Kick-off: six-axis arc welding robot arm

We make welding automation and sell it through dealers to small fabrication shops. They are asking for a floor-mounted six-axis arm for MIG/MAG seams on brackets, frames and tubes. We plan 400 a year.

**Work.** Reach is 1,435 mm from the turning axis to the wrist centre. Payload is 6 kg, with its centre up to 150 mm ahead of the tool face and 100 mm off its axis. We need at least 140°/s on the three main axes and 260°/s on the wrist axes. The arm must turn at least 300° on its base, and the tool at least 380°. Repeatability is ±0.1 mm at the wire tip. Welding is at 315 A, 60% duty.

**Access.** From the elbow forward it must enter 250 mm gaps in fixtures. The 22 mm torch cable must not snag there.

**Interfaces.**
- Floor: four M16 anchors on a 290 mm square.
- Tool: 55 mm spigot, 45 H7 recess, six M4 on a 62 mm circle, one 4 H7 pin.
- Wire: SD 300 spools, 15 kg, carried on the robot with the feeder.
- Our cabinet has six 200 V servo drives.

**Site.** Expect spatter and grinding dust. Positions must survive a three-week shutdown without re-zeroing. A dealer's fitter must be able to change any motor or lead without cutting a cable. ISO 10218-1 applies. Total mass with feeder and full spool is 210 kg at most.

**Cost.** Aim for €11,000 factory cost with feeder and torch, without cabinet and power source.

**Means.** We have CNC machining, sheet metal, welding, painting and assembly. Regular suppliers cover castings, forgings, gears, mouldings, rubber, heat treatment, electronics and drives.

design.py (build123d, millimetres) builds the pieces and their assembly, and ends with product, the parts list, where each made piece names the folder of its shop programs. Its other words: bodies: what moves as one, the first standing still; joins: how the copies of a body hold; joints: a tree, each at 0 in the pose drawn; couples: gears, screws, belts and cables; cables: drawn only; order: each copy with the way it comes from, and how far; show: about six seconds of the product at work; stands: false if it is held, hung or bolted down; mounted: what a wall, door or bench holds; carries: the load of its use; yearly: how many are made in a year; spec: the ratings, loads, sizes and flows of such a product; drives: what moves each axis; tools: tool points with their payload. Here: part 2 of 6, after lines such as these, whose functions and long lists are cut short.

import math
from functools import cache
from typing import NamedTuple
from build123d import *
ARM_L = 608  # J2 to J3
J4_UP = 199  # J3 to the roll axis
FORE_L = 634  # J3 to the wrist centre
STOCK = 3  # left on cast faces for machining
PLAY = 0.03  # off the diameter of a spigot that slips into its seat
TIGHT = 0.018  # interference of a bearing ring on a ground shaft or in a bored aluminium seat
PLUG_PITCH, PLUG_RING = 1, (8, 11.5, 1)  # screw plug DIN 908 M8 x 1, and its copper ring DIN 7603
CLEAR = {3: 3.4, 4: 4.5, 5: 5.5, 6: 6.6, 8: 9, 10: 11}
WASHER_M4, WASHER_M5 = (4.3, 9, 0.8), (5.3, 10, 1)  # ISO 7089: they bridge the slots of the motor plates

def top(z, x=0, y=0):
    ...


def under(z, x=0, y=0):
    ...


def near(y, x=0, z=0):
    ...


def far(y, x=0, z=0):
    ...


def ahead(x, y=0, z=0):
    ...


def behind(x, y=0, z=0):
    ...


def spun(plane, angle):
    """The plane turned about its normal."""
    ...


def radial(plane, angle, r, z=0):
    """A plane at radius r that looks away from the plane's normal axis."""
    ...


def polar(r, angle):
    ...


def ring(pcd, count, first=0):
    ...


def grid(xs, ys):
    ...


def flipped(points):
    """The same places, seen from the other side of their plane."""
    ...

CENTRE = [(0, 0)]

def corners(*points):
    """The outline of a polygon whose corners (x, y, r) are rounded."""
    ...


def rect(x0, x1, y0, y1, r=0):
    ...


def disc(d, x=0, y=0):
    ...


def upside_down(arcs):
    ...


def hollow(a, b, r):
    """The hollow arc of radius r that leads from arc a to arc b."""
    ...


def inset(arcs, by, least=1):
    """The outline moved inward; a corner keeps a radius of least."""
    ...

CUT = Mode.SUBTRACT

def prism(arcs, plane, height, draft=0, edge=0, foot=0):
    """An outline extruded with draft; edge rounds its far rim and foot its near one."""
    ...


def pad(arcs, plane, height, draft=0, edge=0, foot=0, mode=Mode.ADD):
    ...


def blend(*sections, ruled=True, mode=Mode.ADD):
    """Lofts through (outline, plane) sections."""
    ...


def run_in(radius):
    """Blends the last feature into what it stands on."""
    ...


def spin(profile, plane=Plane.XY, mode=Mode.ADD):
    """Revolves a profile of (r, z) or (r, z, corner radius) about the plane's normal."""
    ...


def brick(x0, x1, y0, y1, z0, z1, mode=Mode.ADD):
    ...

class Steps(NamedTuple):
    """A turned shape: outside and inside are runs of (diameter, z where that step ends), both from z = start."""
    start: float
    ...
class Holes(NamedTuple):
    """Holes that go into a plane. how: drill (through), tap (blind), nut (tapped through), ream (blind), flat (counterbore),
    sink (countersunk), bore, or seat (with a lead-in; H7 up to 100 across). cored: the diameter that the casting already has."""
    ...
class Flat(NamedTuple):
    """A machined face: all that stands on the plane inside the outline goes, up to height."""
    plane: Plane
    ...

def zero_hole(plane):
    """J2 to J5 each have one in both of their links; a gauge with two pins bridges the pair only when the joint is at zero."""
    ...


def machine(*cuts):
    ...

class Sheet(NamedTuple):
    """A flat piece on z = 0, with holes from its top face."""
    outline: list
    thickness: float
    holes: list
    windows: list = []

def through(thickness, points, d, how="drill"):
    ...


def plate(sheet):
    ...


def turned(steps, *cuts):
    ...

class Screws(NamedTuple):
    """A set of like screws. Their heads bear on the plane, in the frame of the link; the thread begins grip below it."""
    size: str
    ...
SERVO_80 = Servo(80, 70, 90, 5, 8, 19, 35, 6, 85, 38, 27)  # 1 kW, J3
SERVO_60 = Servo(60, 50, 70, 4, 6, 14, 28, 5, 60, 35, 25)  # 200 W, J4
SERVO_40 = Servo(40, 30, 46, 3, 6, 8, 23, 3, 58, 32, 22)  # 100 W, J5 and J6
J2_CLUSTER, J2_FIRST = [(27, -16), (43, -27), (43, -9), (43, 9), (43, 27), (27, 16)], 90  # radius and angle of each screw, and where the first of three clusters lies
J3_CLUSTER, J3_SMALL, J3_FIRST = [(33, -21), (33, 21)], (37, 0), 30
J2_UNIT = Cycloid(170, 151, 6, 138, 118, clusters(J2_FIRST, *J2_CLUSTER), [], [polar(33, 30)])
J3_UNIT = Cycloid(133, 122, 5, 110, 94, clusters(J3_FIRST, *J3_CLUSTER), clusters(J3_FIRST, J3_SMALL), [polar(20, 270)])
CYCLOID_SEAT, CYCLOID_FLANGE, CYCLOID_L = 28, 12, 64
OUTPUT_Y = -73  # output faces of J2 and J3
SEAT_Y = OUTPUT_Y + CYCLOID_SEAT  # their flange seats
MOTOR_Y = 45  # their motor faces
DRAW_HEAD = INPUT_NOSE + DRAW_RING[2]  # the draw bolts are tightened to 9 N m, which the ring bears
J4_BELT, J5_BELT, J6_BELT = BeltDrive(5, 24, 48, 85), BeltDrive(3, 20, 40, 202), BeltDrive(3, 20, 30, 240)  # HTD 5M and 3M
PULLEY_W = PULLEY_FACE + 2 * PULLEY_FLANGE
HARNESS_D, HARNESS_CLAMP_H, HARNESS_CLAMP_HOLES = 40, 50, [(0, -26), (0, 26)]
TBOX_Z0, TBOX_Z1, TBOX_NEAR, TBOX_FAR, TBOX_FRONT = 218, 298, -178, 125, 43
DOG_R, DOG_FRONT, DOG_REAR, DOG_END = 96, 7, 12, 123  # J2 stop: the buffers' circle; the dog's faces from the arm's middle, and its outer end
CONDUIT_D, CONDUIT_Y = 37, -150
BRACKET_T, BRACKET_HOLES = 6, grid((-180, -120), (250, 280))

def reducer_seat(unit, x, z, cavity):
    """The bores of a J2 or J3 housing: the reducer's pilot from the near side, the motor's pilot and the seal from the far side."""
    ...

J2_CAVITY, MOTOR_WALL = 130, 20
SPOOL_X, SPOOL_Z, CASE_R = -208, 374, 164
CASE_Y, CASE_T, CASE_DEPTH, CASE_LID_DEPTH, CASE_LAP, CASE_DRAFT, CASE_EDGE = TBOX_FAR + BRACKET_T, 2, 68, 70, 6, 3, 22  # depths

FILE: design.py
SPOOL_Y, SPOOL_D, SPOOL_W, SPOOL_BORE = CASE_Y + 14, 300, 103, 50.5  # spool SD 300, EN ISO 544, at its widest and with its smallest bore
SPOOL_PIN_AT, SPOOL_PIN_HOLE, HUB_NUT_H = (44.5, 0), 10, 12
HUB_HOLES = ring(74, 3, 45)
BRACKET_TOP, BRACKET_BEND, BRACKET_FLANGE = 560, 8, 78
BRACKET_X0, BRACKET_X1 = -356, -256
BRACKET = [(BRACKET_X0, 454, 5), (-200, 298, 5), (-200, 236, 5), (-88, 236, 5), (-88, 328, 5), (BRACKET_X1, 496, 5)]
GUIDE_AT = (-306, 180)
SPOOL_AXIS = far(CASE_Y, SPOOL_X, SPOOL_Z)
HUB_SCREWS = Screws("button M6x12", "turret", SPOOL_AXIS.offset(6), flipped(HUB_HOLES), 6)
BRACKET_DRILLED = [Holes(far(CASE_Y), flipped(BRACKET_HOLES), 6, BRACKET_T, "sink"), Holes(SPOOL_AXIS, flipped(HUB_HOLES), 6, BRACKET_T, "nut"), Holes(top(BRACKET_TOP), [GUIDE_AT], 12, BRACKET_T, "nut")]


def make_spool_bracket():
    bend_z, outer = BRACKET_TOP - BRACKET_T - BRACKET_BEND, BRACKET_BEND + BRACKET_T
    with BuildPart() as part:
        pad(corners(*BRACKET, (BRACKET_X1, bend_z - 1), (BRACKET_X0, bend_z - 1)), near(CASE_Y), BRACKET_T)
        pad(corners((TBOX_FAR, bend_z - 1), (CASE_Y, bend_z - 1), (CASE_Y, BRACKET_TOP - BRACKET_T, BRACKET_BEND), (TBOX_FAR + BRACKET_FLANGE, BRACKET_TOP - BRACKET_T),
                    (TBOX_FAR + BRACKET_FLANGE, BRACKET_TOP), (TBOX_FAR, BRACKET_TOP, outer)), ahead(BRACKET_X0), BRACKET_X1 - BRACKET_X0)
        machine(*BRACKET_DRILLED)
    return part.part


def dish(rim, depth, wall=0, beyond=0):
    """A formed dish with its rim of that radius on z = 0; with wall, the room inside it."""
    slope = math.tan(math.radians(CASE_DRAFT))
    return [(0, -beyond), (rim - wall + beyond * slope, -beyond), (rim - wall - (depth - wall) * slope, depth - wall, CASE_EDGE - wall), (0, depth - wall)]


CASE_RIM = CASE_R - CASE_T - 1
CASE_DRILLED = [Holes(top(CASE_DEPTH), HUB_HOLES, CLEAR[6], CASE_T),
                Holes(far(140, GUIDE_AT[0] - SPOOL_X, CASE_Y + CASE_DEPTH - GUIDE_AT[1]), CENTRE, 14, 35)]
CASE_LID_DRILLED = [Holes(top(CASE_LID_DEPTH), CENTRE, CLEAR[8], CASE_T)]


def make_spool_case():
    with BuildPart() as part:
        spin(dish(CASE_RIM, CASE_DEPTH))
        spin(dish(CASE_RIM, CASE_DEPTH, CASE_T, 1), mode=CUT)
        machine(*CASE_DRILLED)
    return part.part


def make_spool_lid():
    with BuildPart() as part:
        spin(dish(CASE_R, CASE_LID_DEPTH))
        spin(dish(CASE_R, CASE_LID_DEPTH, CASE_T, 1), mode=CUT)
        machine(*CASE_LID_DRILLED)
    return part.part


# ================================================================ lower arm, about J2
HUB_R, TOP_R, FLANK_R = 83, 70, 7000
ARM_BACK, ARM_SEAT, ARM_PARTING, ARM_SHOULDER, ARM_FACE = -72, -70, -88, -100, -128
TROUGH_Y, POCKET_Y, HUB_SEAT_Y, ARM_WALL = -112, -97, -95, 7
HUB_PLATE_T, HUB_PLUG_Y, ARM_ZERO_Y = 4, -100, -94
HUB_SCREW_Y = HUB_SEAT_Y - HUB_PLATE_T
CLAMP_Z, CLAMP_Y, CLAMP_HOLES, CLAMP_T, CLAMP_H = 303, ARM_FACE + 2, grid((-41, 41), (-38.5, 38.5)), 6, 30
CLAMP_RIBS, CLAMP_WAY = (-14, 14), CONDUIT_D - 3  # two ribs under the bridge pinch the conduit against the trough's floor
ARM_WINDOWS = [rect(-18, 18, z - 40, z + 40, 17) for z in (190, 420)]  # core openings in the back
J2_HUB_SCREWS = Screws("M8x40", "arm", near(HUB_SCREW_Y), J2_UNIT.hub, OUTPUT_Y - HUB_SCREW_Y)
J3_HUB_SCREWS = Screws("M8x40", "arm", near(HUB_SCREW_Y, 0, ARM_L), J3_UNIT.hub, OUTPUT_Y - HUB_SCREW_Y)
J3_SMALL_SCREWS = Screws("M6x40", "arm", near(HUB_SCREW_Y, 0, ARM_L), J3_UNIT.hub_small, OUTPUT_Y - HUB_SCREW_Y)
HUB_PLUGS = Screws("plug M8x8", "arm", near(HUB_PLUG_Y - PLUG_RING[2]), [(0, 0), (0, ARM_L)], PLUG_RING[2])  # grease outlets of J2 and J3
# A steel plate under each cluster spreads its screws' preload, to 170 MPa at most on the casting
J2_HUB_PLATE = Sheet([(*polar(*at), 8.5) for at in J2_CLUSTER], HUB_PLATE_T, [through(HUB_PLATE_T, [polar(*at) for at in J2_CLUSTER], CLEAR[8])])
J3_HUB_PLATE = Sheet([(*polar(*J3_CLUSTER[0]), 8.5), (*polar(*J3_SMALL), 7.5), (*polar(*J3_CLUSTER[1]), 8.5)], HUB_PLATE_T,
                     [through(HUB_PLATE_T, [polar(*at) for at in J3_CLUSTER], CLEAR[8]), through(HUB_PLATE_T, [polar(*J3_SMALL)], CLEAR[6])])
J2_HUB_SEATS, J3_HUB_SEATS = ([spun(near(HUB_SEAT_Y, 0, z), first + 120 * k) for k in range(3)] for z, first in ((0, J2_FIRST), (ARM_L, J3_FIRST)))
CLAMP_SCREWS = Screws("M4x12", "arm", near(CLAMP_Y - CLAMP_T, 0, CLAMP_Z), CLAMP_HOLES, CLAMP_T)
ARM_CUTS = [
    Flat(far(ARM_SEAT), disc(150)), Flat(far(ARM_SEAT, 0, ARM_L), disc(130)),
    Holes(far(ARM_SEAT), CENTRE, J2_UNIT.output, ARM_SEAT - OUTPUT_Y, "seat"), Holes(far(ARM_SEAT, 0, ARM_L), CENTRE, J3_UNIT.output, ARM_SEAT - OUTPUT_Y, "seat"),
    Holes(far(OUTPUT_Y), flipped(J2_UNIT.dowel), 8, 10, "ream"), Holes(far(OUTPUT_Y, 0, ARM_L), flipped(J3_UNIT.dowel), 8, 10, "ream"),
    *[Flat(seat, inset(sheet.outline, -0.7), HUB_SEAT_Y - ARM_FACE + 1) for sheet, seats in ((J2_HUB_PLATE, J2_HUB_SEATS), (J3_HUB_PLATE, J3_HUB_SEATS)) for seat in seats],
    J2_HUB_SCREWS.clear(), J3_HUB_SCREWS.clear(), J3_SMALL_SCREWS.clear(),
    Holes(near(HUB_PLUG_Y - 10), HUB_PLUGS.points, 14, 10, "flat"), HUB_PLUGS.nut(OUTPUT_Y - HUB_PLUG_Y),
    zero_hole(ahead(HUB_R, ARM_ZERO_Y)), zero_hole(ahead(TOP_R, ARM_ZERO_Y, ARM_L)),
    Flat(near(CLAMP_Y, 0, CLAMP_Z), rect(-70, 70, -49, 49, 10.5)), CLAMP_SCREWS.tap(),
]


def arm_outline(by):
    """The arm's side view, moved inward: two hubs joined by hollow flanks."""
    low, high = (0, 0, HUB_R), (0, ARM_L, TOP_R)
    return inset([low, hollow(low, high, FLANK_R), high, hollow(high, low, FLANK_R)], by)


def waisted(z0, z1, low, middle, high, r):
    side = [(low, z0, r), (middle, (z0 + z1) / 2, 600), (high, z1, r)]
    return corners(*side, *[(-x, z, r) for x, z, r in side[::-1]])


@cache
def arm_outside():
    with BuildPart() as part:
        blend(*[(arm_outline(by), near(y)) for by, y in ((2.5, ARM_BACK), (0.5, ARM_BACK - 2), (0, ARM_PARTING), (0.4, ARM_SHOULDER), (14, ARM_FACE + 2), (17, ARM_FACE))])
        blend((arm_outline(19.6), near(ARM_FACE - 0.5)), (arm_outline(24), near(ARM_FACE + 5)), mode=CUT)
        blend((waisted(72, 546, 57, 45, 48.5, 3), near(ARM_FACE - 0.5)), (waisted(122, 488, 35, 23, 28, 3), near(TROUGH_Y)), mode=CUT)
        for half, z0, z1 in ((56, 54, 86), (45, ARM_L - 78, ARM_L - 44)):  # a flat band between each pocket and the trough
            pad(rect(-half, half, z0, z1, 2), near(ARM_FACE - 0.5), -7.5, draft=5, mode=CUT)
        for z, r, way, first in ((0, 56, 1, 30), (ARM_L, 45.5, -1, 90)):  # screw pockets, with a rib between the clusters
            pocket = [(0, z, r), (way * (r - 19), z + way * (r - 9), 12), (-way * (r - 19), z + way * (r - 9), 12)]
            pad(pocket, near(ARM_FACE - 0.5), ARM_FACE + 0.5 - POCKET_Y - 1, draft=4, edge=3, mode=CUT)
            pad(disc(21), near(POCKET_Y + 1, 0, z), 7, draft=5)
            for k in range(3):
                pad(rect(-2, r + 3, -6, 6, 2.5), spun(near(POCKET_Y + 1, 0, z), first + 120 * k), 13, draft=14)
        for x, z in CLAMP_HOLES:
            pad(disc(16, x, CLAMP_Z + z), near(TROUGH_Y + 1), TROUGH_Y + 1 - ARM_FACE - 0.2, draft=3)
        pad(disc(142), far(ARM_BACK - 1), ARM_SEAT + STOCK - ARM_BACK + 1, draft=5)
        pad(disc(120), far(ARM_BACK - 1, 0, ARM_L), ARM_SEAT + STOCK - ARM_BACK + 1, draft=5)
        pad(upside_down(rect(-DOG_REAR - 0.2, DOG_FRONT + 0.2, DOG_R - 9, DOG_END, 3)), far(ARM_BACK - 1), 23, draft=1.5)  # stop dog
    return part.part


@cache
def arm_room():
    with BuildPart() as part:
        blend(*[(waisted(76, 540, 70 - by, 62 - by, 61 - by, 14), near(y)) for by, y in ((3, ARM_BACK - ARM_WALL), (0, ARM_BACK - ARM_WALL - 3), (0, ARM_SHOULDER + 2), (4, TROUGH_Y + ARM_WALL))])
        pad(rect(-DOG_REAR, DOG_FRONT, 60, DOG_END + 3, 6), near(ARM_BACK), ARM_BACK - ARM_FACE, mode=CUT)  # a rib backs the stop dog
        for window in ARM_WINDOWS:
            pad(window, near(ARM_BACK + 1), ARM_WALL + 3)
    return part.part


@cache
def arm_casting():
    with BuildPart() as part:
        add(arm_outside())
        add(arm_room(), mode=CUT)
    return part.part


def make_lower_arm():
    with BuildPart() as part:
        add(arm_casting())
        machine(*ARM_CUTS)
    return part.part


def make_j2_hub_plate():
    return plate(J2_HUB_PLATE)


def make_j3_hub_plate():
    return plate(J3_HUB_PLATE)


CLAMP_CUTS = [Flat(under(0), rect(-55, 55, -55, 55)), Holes(under(0), CLAMP_HOLES, CLEAR[4], CLAMP_T), Holes(top(CLAMP_T + 12), CLAMP_HOLES, 8.5, 12, "flat")]


@cache
def clamp_casting():
    with BuildPart() as part:
        blend((rect(-48, 48, -35, 35, 3), top(-2)), (rect(-47.5, 47.5, -34.5, 34.5, 3), top(CLAMP_T)), (rect(-20, 20, -26, 26, 3), top(CLAMP_H)))
        for x, y in CLAMP_HOLES:
            pad(rect(x - 6.5, x + 6.5, y - 7.5, y + 7.5, 4), top(-2), CLAMP_T + 3, draft=2)
        pad(corners((-37, -3), (37, -3), (35, 6, 5), (17, CLAMP_H - 5.5, 6), (-17, CLAMP_H - 5.5, 6), (-35, 6, 5)), near(36), 72, mode=CUT)
        for y in CLAMP_RIBS:
            pad(rect(-16, 16, y - 4, y + 4, 3), top(CLAMP_H - 3), CLAMP_Y - TROUGH_Y + CLAMP_WAY - CLAMP_H + 3, edge=2.5)
    return part.part


def make_conduit_clamp():
    with BuildPart() as part:
        add(clamp_casting())
        machine(*CLAMP_CUTS)
    return part.part


# ================================================================ elbow, about J3
REAR_X, NOSE_X, REAR_R, NOSE_R = 63, 258, 86, 78.5  # the barrel round J4
BEAM_W, BEAM_ROUND, ELBOW_WALL = 43, 26, 7  # half width
LEG_X, SHELF_PAD_Z = -81, 92
SIDE_BOX, SIDE_BOX_Y = rect(92, 229, 115, 275, 50), -118
SIDE_FLARE = [(137, 140, 50), (172, 148, 54), (184, 221, 56), (142, 225, 52)]  # where the box meets beam and barrel
COVER_H, COVER_FLANGE = 46, 8
COVER_HOLES = [(127, 266), (167, 268), (222, 214), (222, 176), (166, 122), (99, 217)]
SNOUT_AT, SNOUT_Y, SNOUT_ANGLE, SNOUT_BORE, SNOUT_DEPTH = (72, 111), -146, 42, 44, 28
SNOUT = Plane((SNOUT_AT[0], SNOUT_Y, SNOUT_AT[1]), (0, 1, 0), (-math.cos(math.radians(SNOUT_ANGLE)), 0, -math.sin(math.radians(SNOUT_ANGLE))))
TOP_BOSSES, TOP_BOSS_Z = grid((116, 186), (-28, 28)), 291  # for four M8 lifting eyes: with the spool off, J2 at -29 and J3 at 29, they lie over the centre of mass
USER_X, USER_Y, USER_Z = 91, -100, (237, 199, 165)  # signal socket and two air couplings
EAR_X, EARS = 83, [(-66, USER_Z[0] + 24), (-87, USER_Z[0] - 24)]  # fixing points for the user's plug bracket
J4_ZERO = -45  # where its zero holes lie round the barrel
J4_AXIS = ahead(0, 0, J4_UP)
J4_MOTOR_Y, J4_PLATE_X, MOTOR_PLATE_T = J4_BELT.span, 90, 4
J4_PLATE_HOLES = grid((-20, 20), (-42, 42))
J4_PLATE = [(25, -42, 8), (37, -31, 8), (37, 31, 8), (25, 42, 8), (-28, 42, 8), (-28, -42, 8)]  # it shuts the window at either end of its slots
J4_WINDOW = rect(-33, 42, -33, 33, 6)  # passes the motor with its plugs
LOBE = [(0, J4_UP, REAR_R - 1.5), (150, J4_UP - 35, 30), (150, J4_UP + 35, 30)]
REAR_T = 4
REAR_HOLES = [(y, J4_UP + z) for y, z in [polar(80, a) for a in (95, 135, 180, 225, 265)] + grid((70,), (-69.5, 69.5)) + grid((150,), (-60, 60)) + [(175, 0)]]
J4_SEAT_X, J4_FLANGE, J4_PILOT, J4_OUTPUT_X, J4_INPUT_X = 109, 142, 116, 147, 85
J4_CASE_HOLES, J4_OUTPUT_HOLES, J4_INPUT_HOLES = ring(130, 8, 22.5), ring(82, 6, 30), ring(62, 6)
J4_BELT_X = 74.5
J4_BEARING_X, J4_BEARING = 232, (100, 125, 13)  # 61820
ROOT_X = 260  # the forearm's root face
GUIDE_HOLES = ring(66, 4, 45)
ELBOW_GLANDS = [(72, 46), (160, 108), (92, 80), (128, 72)]  # J3 power; J4 power and encoder; feeder; J3 encoder and gas
SHELF_HOLES, LEG_HOLES = [(-35, -25), (-35, 25)], grid((-22, 22), (-30, 30))
SHELF_T, SPACER_T = 5, 12
SHELF_Z = SHELF_PAD_Z + SPACER_T
J3_MOTOR, J3_OUTPUT = near(MOTOR_Y), near(OUTPUT_Y)
J4_MOTOR = behind(J4_PLATE_X + MOTOR_PLATE_T, J4_MOTOR_Y, J4_UP)
J4_DRIVE = spun(behind(J4_BELT_X, J4_MOTOR_Y, J4_UP), 180)
J4_INPUT = Plane(J4_BELT.pulleys(J4_DRIVE)[1]).offset(J4_BELT_X - J4_INPUT_X)
J3_CASE_SCREWS = Screws("M5x25", "elbow", near(SEAT_Y - CYCLOID_FLANGE), J3_UNIT.holes, CYCLOID_FLANGE)
J3_MOTOR_SCREWS = Screws("M5x20", "elbow", far(MOTOR_Y + SERVO_80.ear), SERVO_80.holes, SERVO_80.ear)
J3_DRAW_BOLT = Screws("M6x70", "elbow", J3_OUTPUT.offset(DRAW_HEAD), CENTRE, MOTOR_Y - SERVO_80.reach - OUTPUT_Y + DRAW_HEAD, "J3 rotor")
EAR_SCREWS = [Screws("button M4x6", "elbow", near(y, EAR_X, z), CENTRE, 0) for y, z in EARS]
J3_PLUGS = Screws("plug M8x8", "elbow", far(MOTOR_Y + PLUG_RING[2]), [(0, -47), (0, 47)], PLUG_RING[2])
# two plugs that only keep spare threads clean
PIN_BOSS_PLUG = Screws("plug M8x8", "elbow", near(-48), [(75, 21)], 0)
NOSE_PAD_Y = -NOSE_R - 4
NOSE_PLUG = Screws("plug M8x8", "elbow", near(NOSE_PAD_Y + 2), [(250, J4_UP - 14)], 0)
J4_CASE_SCREWS = Screws("M5x20", "elbow", behind(J4_SEAT_X - 10, 0, J4_UP), J4_CASE_HOLES, 10)
J4_OUTPUT_SCREWS = Screws("M6x20", "elbow", J4_AXIS.offset(J4_OUTPUT_X + 10), J4_OUTPUT_HOLES, 10, "forearm")
J4_PULLEY_SCREWS = Screws("M3x25", "elbow", J4_INPUT.offset(J4_INPUT_X - J4_BELT_X + PULLEY_W / 2), J4_INPUT_HOLES, J4_INPUT_X - J4_BELT_X + PULLEY_W / 2, "J4 input")
J4_MOTOR_SCREWS = Screws("M4x10", "elbow", ahead(J4_PLATE_X + MOTOR_PLATE_T + SERVO_60.ear, J4_MOTOR_Y, J4_UP), SERVO_60.holes, SERVO_60.ear)
J4_PLATE_SCREWS = Screws("M5x16", "elbow", behind(J4_PLATE_X - WASHER_M5[2], J4_MOTOR_Y, J4_UP), J4_PLATE_HOLES, MOTOR_PLATE_T + WASHER_M5[2])
REAR_SCREWS = Screws("button M4x12", "elbow", behind(REAR_X - REAR_T), flipped(REAR_HOLES), REAR_T)
GUIDE_SCREWS = Screws("button M3x6", "elbow", behind(REAR_X - REAR_T - 2, 0, J4_UP), GUIDE_HOLES, 2)
COVER_SCREWS = Screws("M4x16", "elbow", near(SIDE_BOX_Y - COVER_FLANGE), COVER_HOLES, COVER_FLANGE)
SHELF_SCREWS = Screws("M8x30", "elbow", top(SHELF_Z + SHELF_T), SHELF_HOLES, SHELF_T + SPACER_T)
LEG_SCREWS = Screws("sunk M4x12", "elbow", behind(LEG_X - SHELF_T), LEG_HOLES, SHELF_T)
SNOUT_GROOVE = (12, 4.4, 2)  # of the conduit fitting: its middle from the mouth, width and depth
SNOUT_MIDDLE = SNOUT.offset(-SNOUT_GROOVE[0]).origin
SNOUT_SCREW = Screws("set M4x6", "elbow", far(SNOUT_Y + SNOUT_BORE / 2 - SNOUT_GROOVE[2] + 6, SNOUT_MIDDLE.X, SNOUT_MIDDLE.Z), CENTRE, -2)
J3_CAVITY = 104
DRUM_D, DRUM_BORE = 120, 104  # the drum round the wrist leads' loop
PLUG_BRACKET_Y, PLUG_BRACKET_T, PLUG_BRACKET_HOLES = -81, 2, grid([117], (J4_UP - 9, J4_UP + 9))  # its seat under the elbow cover
PLUG_BRACKET_FACE = near(PLUG_BRACKET_Y - PLUG_BRACKET_T)
PLUG_BRACKET_SCREWS = Screws("M5x12", "elbow", PLUG_BRACKET_FACE, PLUG_BRACKET_HOLES, PLUG_BRACKET_T)
DRUM_SCREW = Screws("pan M4x30", "elbow", PLUG_BRACKET_FACE, [(154, J4_UP - 19)], PLUG_BRACKET_T)  # threaded up to its head and held by a nut; its tip keeps the drum from turning
PIN_BOSS_HOLE, EYE_THREADS, PLUG_SPOT_D = Holes(near(-50), [(76, 1)], 6, 12, "ream"), Holes(top(TOP_BOSS_Z), TOP_BOSSES, 8, 16, "tap"), 14
ELBOW_CUTS = [
    Flat(near(SEAT_Y), disc(138), 7), *reducer_seat(J3_UNIT, 0, 0, J3_CAVITY)[:1], J3_CASE_SCREWS.tap(),
    Holes(PIN_BOSS_PLUG.plane.offset(3), PIN_BOSS_PLUG.points, PLUG_SPOT_D, 3, "flat"), PIN_BOSS_PLUG.tap(), PIN_BOSS_HOLE,
    Holes(NOSE_PLUG.plane.offset(3), NOSE_PLUG.points, PLUG_SPOT_D, 3, "flat"), NOSE_PLUG.tap(),
    Flat(near(SIDE_BOX_Y), rect(80, 240, 105, 285)), COVER_SCREWS.tap(),
    Flat(near(PLUG_BRACKET_Y), rect(107, 133, J4_UP - 24, J4_UP + 24, 6.5), 7), PLUG_BRACKET_SCREWS.tap(),
    Flat(far(MOTOR_Y), disc(130)), *reducer_seat(J3_UNIT, 0, 0, J3_CAVITY)[1:], J3_MOTOR_SCREWS.tap(), J3_PLUGS.nut(MOTOR_WALL + 3),
    Holes(far(BEAM_W), flipped(ELBOW_GLANDS), 20, ELBOW_WALL + 1, "nut"),
    Flat(behind(REAR_X), upside_down(rect(-95, 190, J4_UP - 89, J4_UP + 95))),
    Holes(behind(J4_SEAT_X - STOCK, 0, J4_UP), CENTRE, J4_FLANGE + 4, STOCK, "bore", J4_PILOT - 2 * STOCK),
    Holes(behind(J4_SEAT_X, 0, J4_UP), CENTRE, J4_PILOT, 17, "seat", J4_PILOT - 2 * STOCK), J4_CASE_SCREWS.tap(),
    Flat(J4_MOTOR, inset(J4_PLATE, -3)), J4_PLATE_SCREWS.nut(10), REAR_SCREWS.tap(),
    Flat(behind(LEG_X), rect(-55, 55, -52, 55), 5), LEG_SCREWS.tap(),
    Holes(behind(USER_X, USER_Y), [(0, -USER_Z[0])], 20, 22, "nut"), Holes(behind(USER_X, USER_Y), [(0, -z) for z in USER_Z[1:]], 12, 16, "nut"),
    Flat(J4_AXIS.offset(NOSE_X), disc(2 * NOSE_R + 24)), Holes(J4_AXIS.offset(NOSE_X), CENTRE, J4_BEARING[1] + 2 * PLAY, NOSE_X - J4_BEARING_X, "seat", J4_BEARING[1] - 9),
    Holes(J4_AXIS.offset(J4_BEARING_X), CENTRE, DRUM_D, 4.5, "bore", J4_BEARING[1] - 9),
    Flat(top(SHELF_PAD_Z), rect(-62, 8, -50, 50)), SHELF_SCREWS.tap(),
    Flat(top(TOP_BOSS_Z), rect(100, 202, -45, 45)), EYE_THREADS,
    *[screws.tap() for screws in EAR_SCREWS], zero_hole(radial(J4_AXIS, J4_ZERO, NOSE_R + 0.5, NOSE_X - 10)),
]


@cache
def elbow_outside():
    beam = [(0, 0, 72), (13, -13, 69), (222, 147, 35), (190, 190, 30), (104, 150, 30), (20, 128, -52), (-6, 42, 32)]
    with BuildPart() as part:
        pad(beam, near(BEAM_W), 2 * BEAM_W, edge=BEAM_ROUND, foot=BEAM_ROUND)
        pad([(76, 1, 14), (75, 21, 13.5)], near(-20), 30, draft=3, edge=2)  # boss of the zeroing pin
        run_in(3)
        spin([(0, REAR_X - STOCK), (REAR_R, REAR_X - STOCK), (NOSE_R, NOSE_X + STOCK), (0, NOSE_X + STOCK)], J4_AXIS)
        run_in(8)
        for x, y in TOP_BOSSES:
            pad(disc(23, x, y), top(J4_UP + 66), TOP_BOSS_Z + STOCK - J4_UP - 66, draft=2)
            run_in(4)
        pad(disc(146), near(BEAM_W - 0.5), 2 * BEAM_W - 1, edge=3, foot=3)
        pad(disc(134), near(-BEAM_W + 2), -SEAT_Y + STOCK - BEAM_W + 2)
        pad(disc(116), far(BEAM_W - 2), MOTOR_Y + STOCK - BEAM_W + 2)
        pads = corners((LEG_X - STOCK, -47, 3), (-40, -47, 3), (2, 40, 3), (2, SHELF_PAD_Z + STOCK, 3), (-53, SHELF_PAD_Z + STOCK, 3), (-53, 76, 12), (-68, 60, 20), (-72, 44, 5), (LEG_X - STOCK, 44, 3))
        pad(pads, near(36), 72, edge=2, foot=2)  # seats of the shelf and its leg
        pad(LOBE, ahead(REAR_X - STOCK), J4_PLATE_X + MOTOR_PLATE_T + 10 - REAR_X + STOCK, edge=4)
        blend((SIDE_FLARE, near(-4)), (SIDE_FLARE, near(-BEAM_W - 4)), (inset(SIDE_BOX, -1), near(SIDE_BOX_Y + 34)), (SIDE_BOX, near(SIDE_BOX_Y - STOCK)))
        pad(rect(USER_Y - 16, USER_Y + 22, USER_Z[2] - 15, USER_Z[0] + 30, 8), ahead(USER_X), 16)
        for y, z in EARS:
            pad(rect(EAR_X - 7, USER_X + 1, z - 6, z + 6, 2), near(y), -16)
        pad(rect(240, NOSE_X + STOCK, J4_UP - 26, J4_UP - 2, 8), near(-66), -NOSE_PAD_Y - 66)
    return part.part

@cache
def elbow_room():
    """The cored hollows: cable room and beam, belt case, and the grease cavity of J3."""
    bulkhead, nose = J4_SEAT_X + 16, J4_BEARING_X - 4
    with BuildPart() as part:
        blend(*[(inset(outline, by), near(y)) for outline, by, y in ((SIDE_BOX, 13, SIDE_BOX_Y - STOCK - 1), (SIDE_BOX, 13, SIDE_BOX_Y + 16), (SIDE_BOX, 8, SIDE_BOX_Y + 34), (SIDE_FLARE, 10, -BEAM_W - 4), (SIDE_FLARE, 17, -25))])
        pad(corners((48, 56, 10), (72, 16, 12), (80, -22, 10), (212, 110, 12), (170, 160, 12), (84, 100, 20)), near(BEAM_W - ELBOW_WALL), 2 * (BEAM_W - ELBOW_WALL), edge=9, foot=9)
        pad([(76, 1, 13), (75, 21, 13)], near(-60), -32, mode=CUT)
        spin([(0, REAR_X), (REAR_R - 1, REAR_X), (REAR_R - 3, bulkhead, 4), (0, bulkhead)], J4_AXIS, mode=CUT)
        rear, cored = REAR_X - STOCK - 1, J4_PILOT / 2 - STOCK
        spin([(0, rear), (74.5, rear), (74.5, J4_SEAT_X - STOCK), (cored, J4_SEAT_X - STOCK), (cored, bulkhead + 0.5), (REAR_R - 10, bulkhead + 0.5, 4), (NOSE_R - 6, nose, 5),
              (J4_BEARING[1] / 2 - 4.5, nose), (J4_BEARING[1] / 2 - 4.5, NOSE_X + STOCK + 1), (0, NOSE_X + STOCK + 1)], J4_AXIS)
        pad(inset(LOBE, 9.4), ahead(rear), J4_PLATE_X + MOTOR_PLATE_T - 2 - rear, edge=2)
        pad(J4_WINDOW, ahead(J4_PLATE_X, J4_MOTOR_Y, J4_UP), 20)
        spin([(0, -STOCK - 1), (J3_CAVITY / 2, -STOCK - 1), (J3_CAVITY / 2, MOTOR_Y - MOTOR_WALL - SEAT_Y, 3), (19, MOTOR_Y - MOTOR_WALL - SEAT_Y), (19, 100), (0, 100)], far(SEAT_Y))
    return part.part


@cache
def elbow_casting():
    with BuildPart() as part:
        add(elbow_outside())
        add(elbow_room(), mode=CUT)
    return part.part


def make_elbow_housing():
    with BuildPart() as part:
        add(elbow_casting())
        machine(*ELBOW_CUTS)
    return part.part


ELBOW_COVER_CUTS = [Flat(far(SIDE_BOX_Y), upside_down(rect(40, 240, 80, 285)), 8), COVER_SCREWS.clear().back(), SNOUT_SCREW.nut(10), Holes(SNOUT, CENTRE, SNOUT_BORE, SNOUT_DEPTH, "seat", SNOUT_BORE - 5)]


@cache
def elbow_cover_casting():
    rim = near(SIDE_BOX_Y + 2)
    flare = [(0, 26.5, 26, 0), (22, 30, 26, 0), (48, 38, 24, 1), (80, 36, 16, 2), (108, 22, 8, 2)]  # along the snout: depth, half width, half height, sink
    snout = lambda rows, wall: Solid.make_loft([Wire([Edge.make_ellipse(wide - wall, high - wall, spun(SNOUT.offset(-s), 90).shift_origin(SNOUT.offset(-s).origin + Vector(0, sink, 0)))]) for s, wide, high, sink in rows])
    with BuildPart() as part:
        pad(SIDE_BOX, rim, COVER_H + 2, draft=9, edge=25)
        add(snout(flare, 0))
        run_in(8)
        add(prism(inset(SIDE_BOX, 5), rim, COVER_H - 3, draft=9, edge=20) - [prism(disc(19, *at), rim.offset(-1), 60) for at in COVER_HOLES], mode=CUT)
        add(snout([(SNOUT_DEPTH + 4, 33, 26, 0), *flare[2:4]], 5), mode=CUT)
        pad(disc(SNOUT_BORE - 5), SNOUT.offset(1), -SNOUT_DEPTH - 7, mode=CUT)
        for x, z in COVER_HOLES:  # notches for the screw heads
            out = Vector(x - min(max(x, SIDE_BOX[0][0]), SIDE_BOX[2][0]), z - min(max(z, SIDE_BOX[0][1]), SIDE_BOX[2][1])).normalized() * 14
            pad([(x, z, 4.75), (x + out.X, z + out.Y, 5.5)], COVER_SCREWS.plane, COVER_H, mode=CUT)
        brick(0, 260, SIDE_BOX_Y + 2, 0, 60, 300, CUT)
    return part.part


def make_elbow_cover():
    with BuildPart() as part:
        add(elbow_cover_casting())
        machine(*ELBOW_COVER_CUTS)
    return part.part


GUIDE_D = 52
REAR_PLATE = Sheet(inset(LOBE, -1), REAR_T, [through(REAR_T, REAR_HOLES, CLEAR[4]), through(REAR_T, [(0, J4_UP)], GUIDE_D + 0.3), through(REAR_T, [(y, J4_UP + z) for y, z in GUIDE_HOLES], 3, "nut")])


def make_rear_plate():
    return plate(REAR_PLATE)


def slots(points, d, travel=4):
    return [[(x - travel / 2, y, d / 2), (x + travel / 2, y, d / 2)] for x, y in points]


def motor_plate(outline, servo, points, screw):
    return Sheet(outline, MOTOR_PLATE_T, [through(MOTOR_PLATE_T, CENTRE, servo.pilot + 0.3), through(MOTOR_PLATE_T, servo.holes, servo.screw, "nut")], slots(points, CLEAR[screw]))


J4_MOTOR_PLATE = motor_plate(J4_PLATE, SERVO_60, J4_PLATE_HOLES, 5)


def make_j4_motor_plate():  # the slots tension the belt
    return plate(J4_MOTOR_PLATE)


# The tube lines the spinning bore of the J4 reducer, and the shaft carries its output to the forearm
GUIDE_TUBE = Steps(-2, [(76, 0), (GUIDE_D, J4_OUTPUT_X + 6 - REAR_X + REAR_T)], [(GUIDE_D - 6, J4_OUTPUT_X + 6 - REAR_X + REAR_T)])
GUIDE_DRILLED = [Holes(under(-2), GUIDE_HOLES, CLEAR[3], 2)]
SHAFT_L, SHAFT_HEAD, ROOT_SPIGOT, ROLL_BORE = ROOT_X - J4_OUTPUT_X, ROOT_X - J4_BEARING_X, 54, 44
ROOT_HOLES, ROOT_DOWEL, ROOT_WASHER = ring(85, 6), [polar(31.5, 180)], (8.4, 16, 1.6)
WAY_Z, WAY_W, WAY_H = 40, 26, 15  # the slot for the wrist motors' four leads, which passes their plugs one by one
WAY = [(side * (WAY_W - WAY_H) / 2, WAY_Z, WAY_H / 2) for side in (-1, 1)]
J4_SHAFT = Steps(-3, [(64 - PLAY, 0), (96, 10), (64, SHAFT_L - SHAFT_HEAD), (J4_BEARING[0] + TIGHT, SHAFT_L), (ROOT_SPIGOT - PLAY, SHAFT_L + 4)], [(GUIDE_D + 3, SHAFT_L - SHAFT_HEAD), (ROLL_BORE, SHAFT_L + 4)])
J4_SHAFT_DRILLED = [Holes(top(SHAFT_L), ROOT_HOLES, 8, SHAFT_HEAD, "nut"), Holes(top(SHAFT_L), ROOT_DOWEL, 5, 8, "ream"),
                    Flat(top(SHAFT_L - SHAFT_HEAD - 0.3), WAY, SHAFT_HEAD + 0.8), Holes(top(SHAFT_L), [(y, z) for y, z in J4_OUTPUT_HOLES if z < WAY_Z], 13, SHAFT_HEAD),
                    Holes(under(0), flipped(J4_OUTPUT_HOLES), CLEAR[6], 10)]


def make_guide_tube():
    return turned(GUIDE_TUBE, *GUIDE_DRILLED)


def make_j4_shaft():
    return turned(J4_SHAFT, *J4_SHAFT_DRILLED, *J4_CLIP_SEAT)


# The four wrist leads cross J4 as a rolling loop, two on two, greased: from a clip on the plug bracket they run round the shaft, turn back in a U, and return to a clip on the shaft.
# The U rolls at half of J4's angle, so their length between the clips never changes, and some of each leg is left at either limit
# Each P-clip squeezes the four, which pack into 13.5
CLIP_D = 12  # diameter of the cable, pipe or hose that it holds
CLIP_W = 12  # width of the steel band
CLIP_T = 0.8  # thickness of the band
CLIP_LINER = 1.5  # thickness of the rubber under the band
CLIP_BEND = 1.5  # inner radius of the upper leg's bend
CLIP_HOLE = 5.3  # screw hole
CLIP_HX = 13.5  # from the bundle's axis to the screw
CLIP_END = 19.5  # from the bundle's axis to the legs' end
CLIP_RUN = 5.93  # straight rubber on the lower leg
CLIP_ARC = 289  # how far the rubber goes round the loop
CLIP_WIDE = 14.4  # width over the rubber
CLIP_H, CLIP_LEGS = CLIP_D / 2 + CLIP_LINER + CLIP_T, 2 * CLIP_T + 0.2
CLIP_FLAT, FIXED_CLIP_Y = 31, -62
FIXED_LEG_X, MOVING_LEG_X, LOOP_ANGLE = 173, 211.5, 360  # the loop's legs, and where its U lies round the shaft at zero, from +y over the top
LEG_R = CLIP_FLAT + CLIP_H
CLIPS = [spun(top(J4_UP - LEG_R - CLIP_H, FIXED_LEG_X, FIXED_CLIP_Y), 180), spun(near(-CLIP_FLAT, MOVING_LEG_X, J4_UP), 180)]
CLIP_SCREWS = [Screws("button M5x12", "elbow", CLIPS[0].offset(CLIP_LEGS), [(CLIP_HX, 0)], CLIP_LEGS + PLUG_BRACKET_T),
               Screws("button M5x6", "elbow", CLIPS[1].offset(CLIP_LEGS), [(CLIP_HX, 0)], CLIP_LEGS, "forearm")]
J4_CLIP_PLANE = radial(Plane.XY, 180, CLIP_FLAT, MOVING_LEG_X - J4_OUTPUT_X)
J4_CLIP_SEAT = [Flat(J4_CLIP_PLANE, rect(-21, 7, -15, 15, 6.5)), Holes(J4_CLIP_PLANE, [(-CLIP_HX, 0)], 5, 4.5, "nut")]
# The drum sits on the reducer's pilot and keeps the loop off the casting; the slit washer, sprung into a groove behind its shoulder, keeps it off the screws' heads
WASHER_X, WASHER_T, WASHER_D, WASHER_BORE = J4_OUTPUT_X + 17, 1.5, 110, 66
DRUM_ROOM = 0.8  # between the drum's end and the bearing, for the acetal to grow when it is warm
DRUM_END = J4_BEARING_X - DRUM_ROOM
CABLE_DRUM = Steps(134, [(DRUM_D - 0.2, DRUM_END)], [(J4_PILOT + 0.1, 140), (WASHER_D - 1, WASHER_X + WASHER_T), (DRUM_BORE, DRUM_END - 2), (WASHER_D, DRUM_END)])
DRUM_CUTS = [Flat(behind(-20), rect(-47, 36, -225, -163, 6.5), DRUM_D / 2 - 19),  # the leads come in by this window, and fingers reach clip and slot
             Holes(behind(-DRUM_D / 2), [(z - J4_UP, -x) for x, z in DRUM_SCREW.points], 5, 11, "flat")]
WASHER_SLIT, WASHER_GROOVE = 3.5, (WASHER_D + 0.2, WASHER_X - 0.1, WASHER_T + 0.1)
# The bracket carries the plugs at which the harness parts from the leads of J3 to J6 and of the feeder
PLUG_BEND, PLUG_SHELF_Z, CLIP_SHELF_Z = 2, J4_UP + 2, CLIPS[0].origin.Z
PLUG_SHELF_X, PLUG_LEG_X = (125, 210), (144, 162)
COUPLING, COUPLING_H, COUPLING_ROWS = (13, 10), 14, (-95, -109)  # a mated pair's section, how far it stands out on each side of the shelf, and the two rows
COUPLINGS = dict(zip(("J3 power", "J3 encoder", "feeder", "J5 power", "J6 power", "J5 encoder", "J6 encoder", "J4 power", "J4 encoder"),
                     [(135.5 + 16 * column, COUPLING_ROWS[row]) for column in range(5) for row in range(2) if (column, row) != (1, 1)]))
PLUG_BACK = [(PLUG_LEG_X[1], 175, 3), (PLUG_SHELF_X[1], 175, 3)], [(PLUG_SHELF_X[0], J4_UP - 5, 1), (PLUG_SHELF_X[0] - 2.5, J4_UP - 5, 1), (PLUG_SHELF_X[0] - 2.5, J4_UP + 16, 3), (110, J4_UP + 16, 3), (110, J4_UP - 16, 3), (PLUG_LEG_X[0], 170, 3)]
CLIP_SHELF = [(PLUG_LEG_X[0], FIXED_CLIP_Y + 8, 3), (FIXED_LEG_X + 5, FIXED_CLIP_Y + 8, 3), (FIXED_LEG_X + 5, FIXED_CLIP_Y - 8, 3), (PLUG_LEG_X[1], FIXED_CLIP_Y - 8, 2)]
COUPLING_WINDOWS = [rect(x - COUPLING[0] / 2 - 0.15, x + COUPLING[0] / 2 + 0.15, y - COUPLING[1] / 2 - 0.15, y + COUPLING[1] / 2 + 0.15, 0.5) for x, y in COUPLINGS.values()]
PLUG_BRACKET_DRILLED = [PLUG_BRACKET_SCREWS.clear(), DRUM_SCREW.clear(), Holes(CLIPS[0], CLIP_SCREWS[0].points, CLEAR[5], PLUG_BRACKET_T)]


def make_cable_drum():
    d, start, width = WASHER_GROOVE
    with BuildPart() as part:
        spin(CABLE_DRUM.profile())
        pad(disc(d), top(start), width, mode=CUT)
        machine(*DRUM_CUTS)
    return part.part


def make_drum_washer():
    with BuildPart() as part:
        pad(disc(WASHER_D), Plane.XY, WASHER_T)
        pad(disc(WASHER_BORE), Plane.XY, WASHER_T, mode=CUT)
        brick(0, WASHER_D, -WASHER_SLIT / 2, WASHER_SLIT / 2, 0, WASHER_T, CUT)
    return part.part


def make_plug_bracket():
    t, back, outer, (x0, x1), (leg0, leg1) = PLUG_BRACKET_T, PLUG_BRACKET_Y, PLUG_BEND + PLUG_BRACKET_T, PLUG_SHELF_X, PLUG_LEG_X
    high, low, front, rear = PLUG_SHELF_Z - outer - 1, CLIP_SHELF_Z + PLUG_BEND + 1, back - outer - 1, back + PLUG_BEND + 1
    with BuildPart() as part:
        pad(corners((leg0, low), (leg1, low), *PLUG_BACK[0], (x1, high), (x0, high), *PLUG_BACK[1]), near(back), t)
        pad(corners((back, high), (back, PLUG_SHELF_Z, outer), (front, PLUG_SHELF_Z), (front, PLUG_SHELF_Z - t), (back - t, PLUG_SHELF_Z - t, PLUG_BEND), (back - t, high)), ahead(x0), x1 - x0)
        pad(corners((x0, front), (x0, SIDE_BOX_Y, 2), (x1, SIDE_BOX_Y, 2), (x1, front)), top(PLUG_SHELF_Z), -t)
        pad(corners((back, low), (back, CLIP_SHELF_Z, PLUG_BEND), (rear, CLIP_SHELF_Z), (rear, CLIP_SHELF_Z - t), (back - t, CLIP_SHELF_Z - t, outer), (back - t, low)), ahead(leg0), leg1 - leg0)
        pad(corners((leg0, rear), *CLIP_SHELF, (leg1, rear)), top(CLIP_SHELF_Z), -t)
        for window in COUPLING_WINDOWS:
            pad(window, top(PLUG_SHELF_Z), -t, mode=CUT)
        machine(*PLUG_BRACKET_DRILLED)
    return part.part


# ---------------------------------------------------------------- feeder shelf
FEEDER_AT = (-107, 0, J4_UP + 5)  # the middle of the wire's way between the rolls
FEEDER_HOLES, FEEDER_FOOT, FEEDER_BLOCK = grid((-39, 60), (-47, 110)), 5, 12
WELD_SOCKET_AT = (27, -55)  # in the feeder's back
WELD_CLAMP_X, WELD_LEAD_Y = -163, 153  # a clamp on an ear of the shelf takes the welding lead's pull, and keeps its angled plug from turning
SHELF_CLAMP = top(SHELF_Z + SHELF_T, WELD_CLAMP_X, WELD_LEAD_Y)
SHELF_CLAMP_SCREWS = Screws("M6x55", "elbow", SHELF_CLAMP.offset(HARNESS_CLAMP_H), HARNESS_CLAMP_HOLES, HARNESS_CLAMP_H)
FEEDER_SCREWS = Screws("M5x10", "elbow", top(SHELF_Z + SHELF_T + FEEDER_FOOT, FEEDER_AT[0]), FEEDER_HOLES, FEEDER_FOOT)
LEG_Z0 = -41
SHELF_FAR, SHELF_EAR = 124, WELD_LEAD_Y + 38
SHELF_OUTLINE = corners((-264, -60, 8), (26, -60, 8), (26, SHELF_FAR, 8), (WELD_CLAMP_X + 60, SHELF_FAR, 20), (WELD_CLAMP_X + 22, SHELF_EAR, 8), (WELD_CLAMP_X - 22, SHELF_EAR, 8), (WELD_CLAMP_X - 60, SHELF_FAR, 20), (-264, SHELF_FAR, 8))
SHELF = Sheet(SHELF_OUTLINE, SHELF_T, [through(SHELF_T, SHELF_HOLES, CLEAR[8]), through(SHELF_T, [(FEEDER_AT[0] + x, y) for x, y in FEEDER_HOLES], 5, "nut"),
                                       through(SHELF_T, [(WELD_CLAMP_X + x, WELD_LEAD_Y + y) for x, y in HARNESS_CLAMP_HOLES], 6, "nut")])
SHELF_LEG = Sheet(upside_down(corners((-36, LEG_Z0, 4), (36, LEG_Z0, 4), (36, 44, 10), (100, SHELF_Z - 10, 4), (100, SHELF_Z), (-36, SHELF_Z))), SHELF_T, [through(SHELF_T, LEG_HOLES, 4, "sink")])
SHELF_SPACER = Sheet(rect(-53, 2, -42, 42, 3), SPACER_T, [through(SPACER_T, SHELF_HOLES, CLEAR[8])])


def make_shelf():
    return plate(SHELF)


def make_shelf_leg():
    return plate(SHELF_LEG)


def make_shelf_spacer():
    return plate(SHELF_SPACER)


# ================================================================ forearm, about the wrist centre
FORE_ROOT, ROOT_WALL, ROOT_R = ROOT_X - FORE_L, 18, 78.5
FORK, WEB, RIM_Y = 70, 76, 89  # half widths inside the fork, at the floor of the belt cases and at their rims
FORK_FAR, FORK_X, FORK_STOCK = 71, -43, 2.5  # the prongs' inner faces are milled from their tips to FORK_X; the wrist goes in with 1.5 to spare
HAND_WINDOW = rect(-332, -282, 34, 78, 8)  # under the near cover, to the plugs of the J6 motor
PLATE_Y, J5_BOSS_Y, WRIST_BELT_Y = 77, 80, 93.5
CHEEK = [(-352, 12, 20), (-226, -158, -150), (-61, -101, -60), (0, 0, 56), (-12, 156, -99.8), (-237, -101, 200), (-352, 79, 20)]
ARCH = corners((-351, -90), (-351, -78), (-262, -27, 260), (-170, -19, 400), (-60, -37), (-60, -90))
COVER_SCREW_AT = [(-358, 92), (-257, 93.5), (-153, 80), (-48, 56), (50.5, 0), (-48, -36), (-153, -14), (-257, -2), (-358, -1)]
FORE_COVER_FLANGE, FORE_COVER_H, PANEL_DEPTH = 4, 21, 4
WRIST_MOTOR_Z = 56
J5_MOTOR_X, J6_MOTOR_X = (-math.sqrt(belt.span**2 - WRIST_MOTOR_Z**2) for belt in (J5_BELT, J6_BELT))
WRIST_PLATE = corners((-24, -46, 6), (22, -46, 6), (58, -19, 6), (58, 9, 6), (24, 24, 6), (-24, 24, 6))
WRIST_PLATE_HOLES = [(-14, -39), (14, -39), (50, -10)]  # a key reaches the third screw between the runs of the taut belt
WRIST_PLATE_GRIP = MOTOR_PLATE_T + WASHER_M4[2]
POCKET_X, POCKET_WALL, POCKET_T = -212, 6, 2  # front of the motor pocket
POCKET_HOLES = grid((-56, 56), (36, 68))
FORE_BOSS = (-178, 0, 98)
J5_FACE_Y, J5_PILOT, J5_OUTPUT, J5_CHEEK_Y = -72, 70, 90, -32
J5_CASE_HOLES, J5_OUTPUT_HOLES, J5_INPUT_HOLES, SEAT_HOLES = ring(58, 6, 30), ring(82, 8, 22.5), ring(16, 4), [polar(25, a) for a in (0, 115, -115)]
SEAT_PILOT, SEAT_FLANGE = 38, 4.5
J5_MOTOR, J6_MOTOR = near(-PLATE_Y, J5_MOTOR_X, WRIST_MOTOR_Z), far(PLATE_Y, J6_MOTOR_X, WRIST_MOTOR_Z)
J5_DRIVE = spun(near(-WRIST_BELT_Y, J5_MOTOR_X, WRIST_MOTOR_Z), math.degrees(math.atan2(-WRIST_MOTOR_Z, -J5_MOTOR_X)))
J6_DRIVE = spun(far(WRIST_BELT_Y, J6_MOTOR_X, WRIST_MOTOR_Z), math.degrees(math.atan2(WRIST_MOTOR_Z, -J6_MOTOR_X)))
J5_INPUT = Plane(J5_BELT.pulleys(J5_DRIVE)[1]).offset(-J5_FACE_Y - WRIST_BELT_Y)
ROOT_SCREWS = Screws("M8x40", "forearm", ahead(FORE_ROOT + ROOT_WALL + ROOT_WASHER[2]), ROOT_HOLES, ROOT_WALL + ROOT_WASHER[2])  # tightened to 25 N m, which the casting bears
J5_CASE_SCREWS = Screws("M4x16", "forearm", near(-J5_BOSS_Y), J5_CASE_HOLES, J5_BOSS_Y + J5_FACE_Y)
J5_PULLEY_SCREWS = Screws("M3x30", "forearm", J5_INPUT.offset(22), J5_INPUT_HOLES, 22, "J5 input")
SEAT_SCREWS = Screws("M4x12", "forearm", far(PLATE_Y + SEAT_FLANGE), SEAT_HOLES, SEAT_FLANGE)
J5_MOTOR_SCREWS = Screws("M3x10", "forearm", far(SERVO_40.ear - PLATE_Y, J5_MOTOR_X, WRIST_MOTOR_Z), SERVO_40.holes, SERVO_40.ear)
J6_MOTOR_SCREWS = Screws("M3x10", "forearm", near(PLATE_Y - SERVO_40.ear, J6_MOTOR_X, WRIST_MOTOR_Z), SERVO_40.holes, SERVO_40.ear)
J5_PLATE_SCREWS = Screws("M4x12", "forearm", J5_MOTOR.offset(WRIST_PLATE_GRIP), WRIST_PLATE_HOLES, WRIST_PLATE_GRIP)
J6_PLATE_SCREWS = Screws("M4x12", "forearm", J6_MOTOR.offset(WRIST_PLATE_GRIP), flipped(WRIST_PLATE_HOLES), WRIST_PLATE_GRIP)
NEAR_COVER_SCREWS = Screws("M4x12", "forearm", near(-RIM_Y - FORE_COVER_FLANGE), COVER_SCREW_AT, FORE_COVER_FLANGE)
FAR_COVER_SCREWS = Screws("M4x12", "forearm", far(RIM_Y + FORE_COVER_FLANGE), flipped(COVER_SCREW_AT), FORE_COVER_FLANGE)
POCKET_SCREWS = Screws("button M4x8", "forearm", ahead(POCKET_X + POCKET_WALL + POCKET_T), POCKET_HOLES, POCKET_T)
J5_RECESS = Holes(far(-FORK), CENTRE, J5_PILOT, -J5_FACE_Y - FORK, "bore")
FORK_FACES = Flat(ahead(FORK_X), rect(-FORK, FORK_FAR, -80, 80, 10.5), 100)
FOREARM_CUTS = [
    Flat(behind(FORE_ROOT), disc(2 * ROOT_R + 4)), Holes(behind(FORE_ROOT), CENTRE, ROOT_SPIGOT, 5, "seat", ROLL_BORE),
    ROOT_SCREWS.clear().back(), Flat(behind(FORE_ROOT + ROOT_WALL + 0.5), upside_down(WAY), ROOT_WALL + STOCK + 1), Holes(behind(FORE_ROOT), ROOT_DOWEL, 5, 8, "ream"),
    Flat(near(-RIM_Y), rect(-380, 65, -65, 108)), Flat(J5_MOTOR, inset(WRIST_PLATE, -4)), Flat(near(-J5_BOSS_Y), disc(80)),
    J5_CASE_SCREWS.clear(), J5_PLATE_SCREWS.nut(PLATE_Y - FORK), NEAR_COVER_SCREWS.tap(),
    Flat(far(RIM_Y), upside_down(rect(-380, 65, -65, 108))), Flat(J6_MOTOR, upside_down(inset(WRIST_PLATE, -4))), Flat(far(PLATE_Y), disc(72)),
    Holes(far(PLATE_Y), CENTRE, SEAT_PILOT, PLATE_Y - FORK, "seat", SEAT_PILOT - 2 * STOCK), SEAT_SCREWS.nut(PLATE_Y - FORK + FORK_STOCK), J6_PLATE_SCREWS.nut(PLATE_Y - FORK), FAR_COVER_SCREWS.tap(),
    POCKET_SCREWS.nut(POCKET_WALL), Holes(top(FORE_BOSS[2]), [FORE_BOSS[:2]], 6, 18, "nut"),
    zero_hole(radial(ahead(FORE_ROOT + ROOT_WALL / 2), J4_ZERO, ROOT_R)), zero_hole(top(CHEEK[3][2], 0, -J5_BOSS_Y)),
]


@cache
def forearm_casting():
    inner, floor = FORE_ROOT + ROOT_WALL, ROLL_BORE / 2 + 1
    with BuildPart() as part:
        pad(disc(2 * ROOT_R), ahead(FORE_ROOT - STOCK), 250)
        pad(ARCH, near(100), 200, mode=CUT)
        pad(CHEEK, near(RIM_Y + STOCK), 2 * (RIM_Y + STOCK))
        pad(disc(17, *FORE_BOSS[:2]), top(FORE_BOSS[2] - 12), 12, draft=3, edge=1)
        add(prism(disc(2 * FORK - 0.4), ahead(inner), 260, foot=4) & prism(rect(-100, 100, -100, 0), ahead(inner - 1), 262), mode=CUT)  # the torch cable's way
        pad(rect(-FORK, FORK, -14, floor, 4), ahead(inner), 200, mode=CUT)
        pad([(-301, 0, 42), (-266, 0, 61)], top(-ROOT_R), 50, mode=CUT)  # blunts the arch's lip
        pad(disc(ROLL_BORE), ahead(FORE_ROOT - STOCK), ROOT_WALL + STOCK + 1, mode=CUT)
        pad(corners((POCKET_X + POCKET_WALL, -70), (-100, -70), (-100, 66), (POCKET_X + POCKET_WALL, 90, 3)), near(FORK), 2 * FORK, mode=CUT)
        stock = [prism(rect(FORK_X + 1, 130, *sorted((side * (FORK - FORK_STOCK), side * WEB))), top(-81), 202) for side in (-1, 1)]
        add(prism(rect(-160, 120, -FORK, FORK, 48), top(-80), 200) - stock, mode=CUT)  # the fork
        pad(corners((inner, floor + 5, 1), (POCKET_X, floor + 5, 4), (POCKET_X, 91, 4), (inner, 91, 4)), near(FORK), 2 * FORK, mode=CUT)  # motor pocket
        pad(rect(-48, 48, floor + 5.5, 78, 6), ahead(POCKET_X - 5), POCKET_WALL + 6, mode=CUT)
        for side, motor_x in ((-1, J5_MOTOR_X), (1, J6_MOTOR_X)):
            pad(inset(CHEEK, 11), near(side * (RIM_Y + STOCK + 1)), side * (RIM_Y + STOCK + 1 - WEB), edge=2, mode=CUT)  # belt case
            pad(inset(WRIST_PLATE, -2), near(side * (WEB - 1), motor_x, WRIST_MOTOR_Z), -side * (PLATE_Y + 3 - WEB))
            pad(rect(-24, 35, -23, 23, 6), near(side * (FORK - 1), motor_x, WRIST_MOTOR_Z), -side * 20, mode=CUT)
        pad(disc(76), near(1 - WEB), J5_BOSS_Y + 3 - WEB)
        pad(disc(66), far(WEB - 1), PLATE_Y + 3 - WEB)
        pad(HAND_WINDOW, near(1 - FORK), 20, mode=CUT)
        pad(disc(44), near(4 - FORK), 23, mode=CUT)
        pad(disc(SEAT_PILOT - 2 * STOCK), far(FORK - 4), 23, mode=CUT)
    return part.part


def make_forearm():
    with BuildPart() as part:
        add(forearm_casting())
        machine(*FOREARM_CUTS, J5_RECESS)
        machine(FORK_FACES)
    return part.part


FORE_COVER_CUTS = [Flat(under(0), upside_down(rect(-380, 65, -65, 108))), Holes(under(0), flipped(COVER_SCREW_AT), CLEAR[4], FORE_COVER_FLANGE + 0.5)]
FORE_COVER_STOCK = 2


@cache
def fore_cover_outside():
    panel = [(-338, 26, 10), (-205, -178, -194), (-66, 15, 17), (-215, -120, 197), (-338, 67, 10)]
    with BuildPart() as part:
        pad(CHEEK, top(-FORE_COVER_STOCK), FORE_COVER_FLANGE + FORE_COVER_STOCK, draft=2, edge=1)
        pad(inset(CHEEK, 10.5), top(FORE_COVER_FLANGE - 0.5), FORE_COVER_H - FORE_COVER_FLANGE + 0.5, draft=11, edge=3)
        blend((panel, top(FORE_COVER_H + 0.1)), (inset(panel, 1), top(FORE_COVER_H - 1.5)), (inset(panel, 12, 2), top(FORE_COVER_H - 2.5)), (inset(panel, 13, 1.5), top(FORE_COVER_H - PANEL_DEPTH)), mode=CUT)
        spin([(0, FORE_COVER_H - PANEL_DEPTH), (17, FORE_COVER_H - PANEL_DEPTH), (18, FORE_COVER_H - 2.5), (25, FORE_COVER_H - 1.5), (26, FORE_COVER_H + 0.1), (0, FORE_COVER_H + 0.1)], mode=CUT)
    return part.part


@cache
def fore_cover_room():
    return prism(inset(CHEEK, 14), top(-FORE_COVER_STOCK - 1), FORE_COVER_H - PANEL_DEPTH - 4 + FORE_COVER_STOCK + 1, draft=8, edge=2)


def make_near_cover():
    with BuildPart() as part:
        add(fore_cover_outside())
        add(fore_cover_room(), mode=CUT)
        machine(*FORE_COVER_CUTS)
    return part.part


def make_far_cover():
    with BuildPart() as part:
        add(make_near_cover())
        mirror(about=Plane.XZ, mode=Mode.REPLACE)
    return part.part


WRIST_MOTOR_PLATE = motor_plate(WRIST_PLATE, SERVO_40, WRIST_PLATE_HOLES, 4)
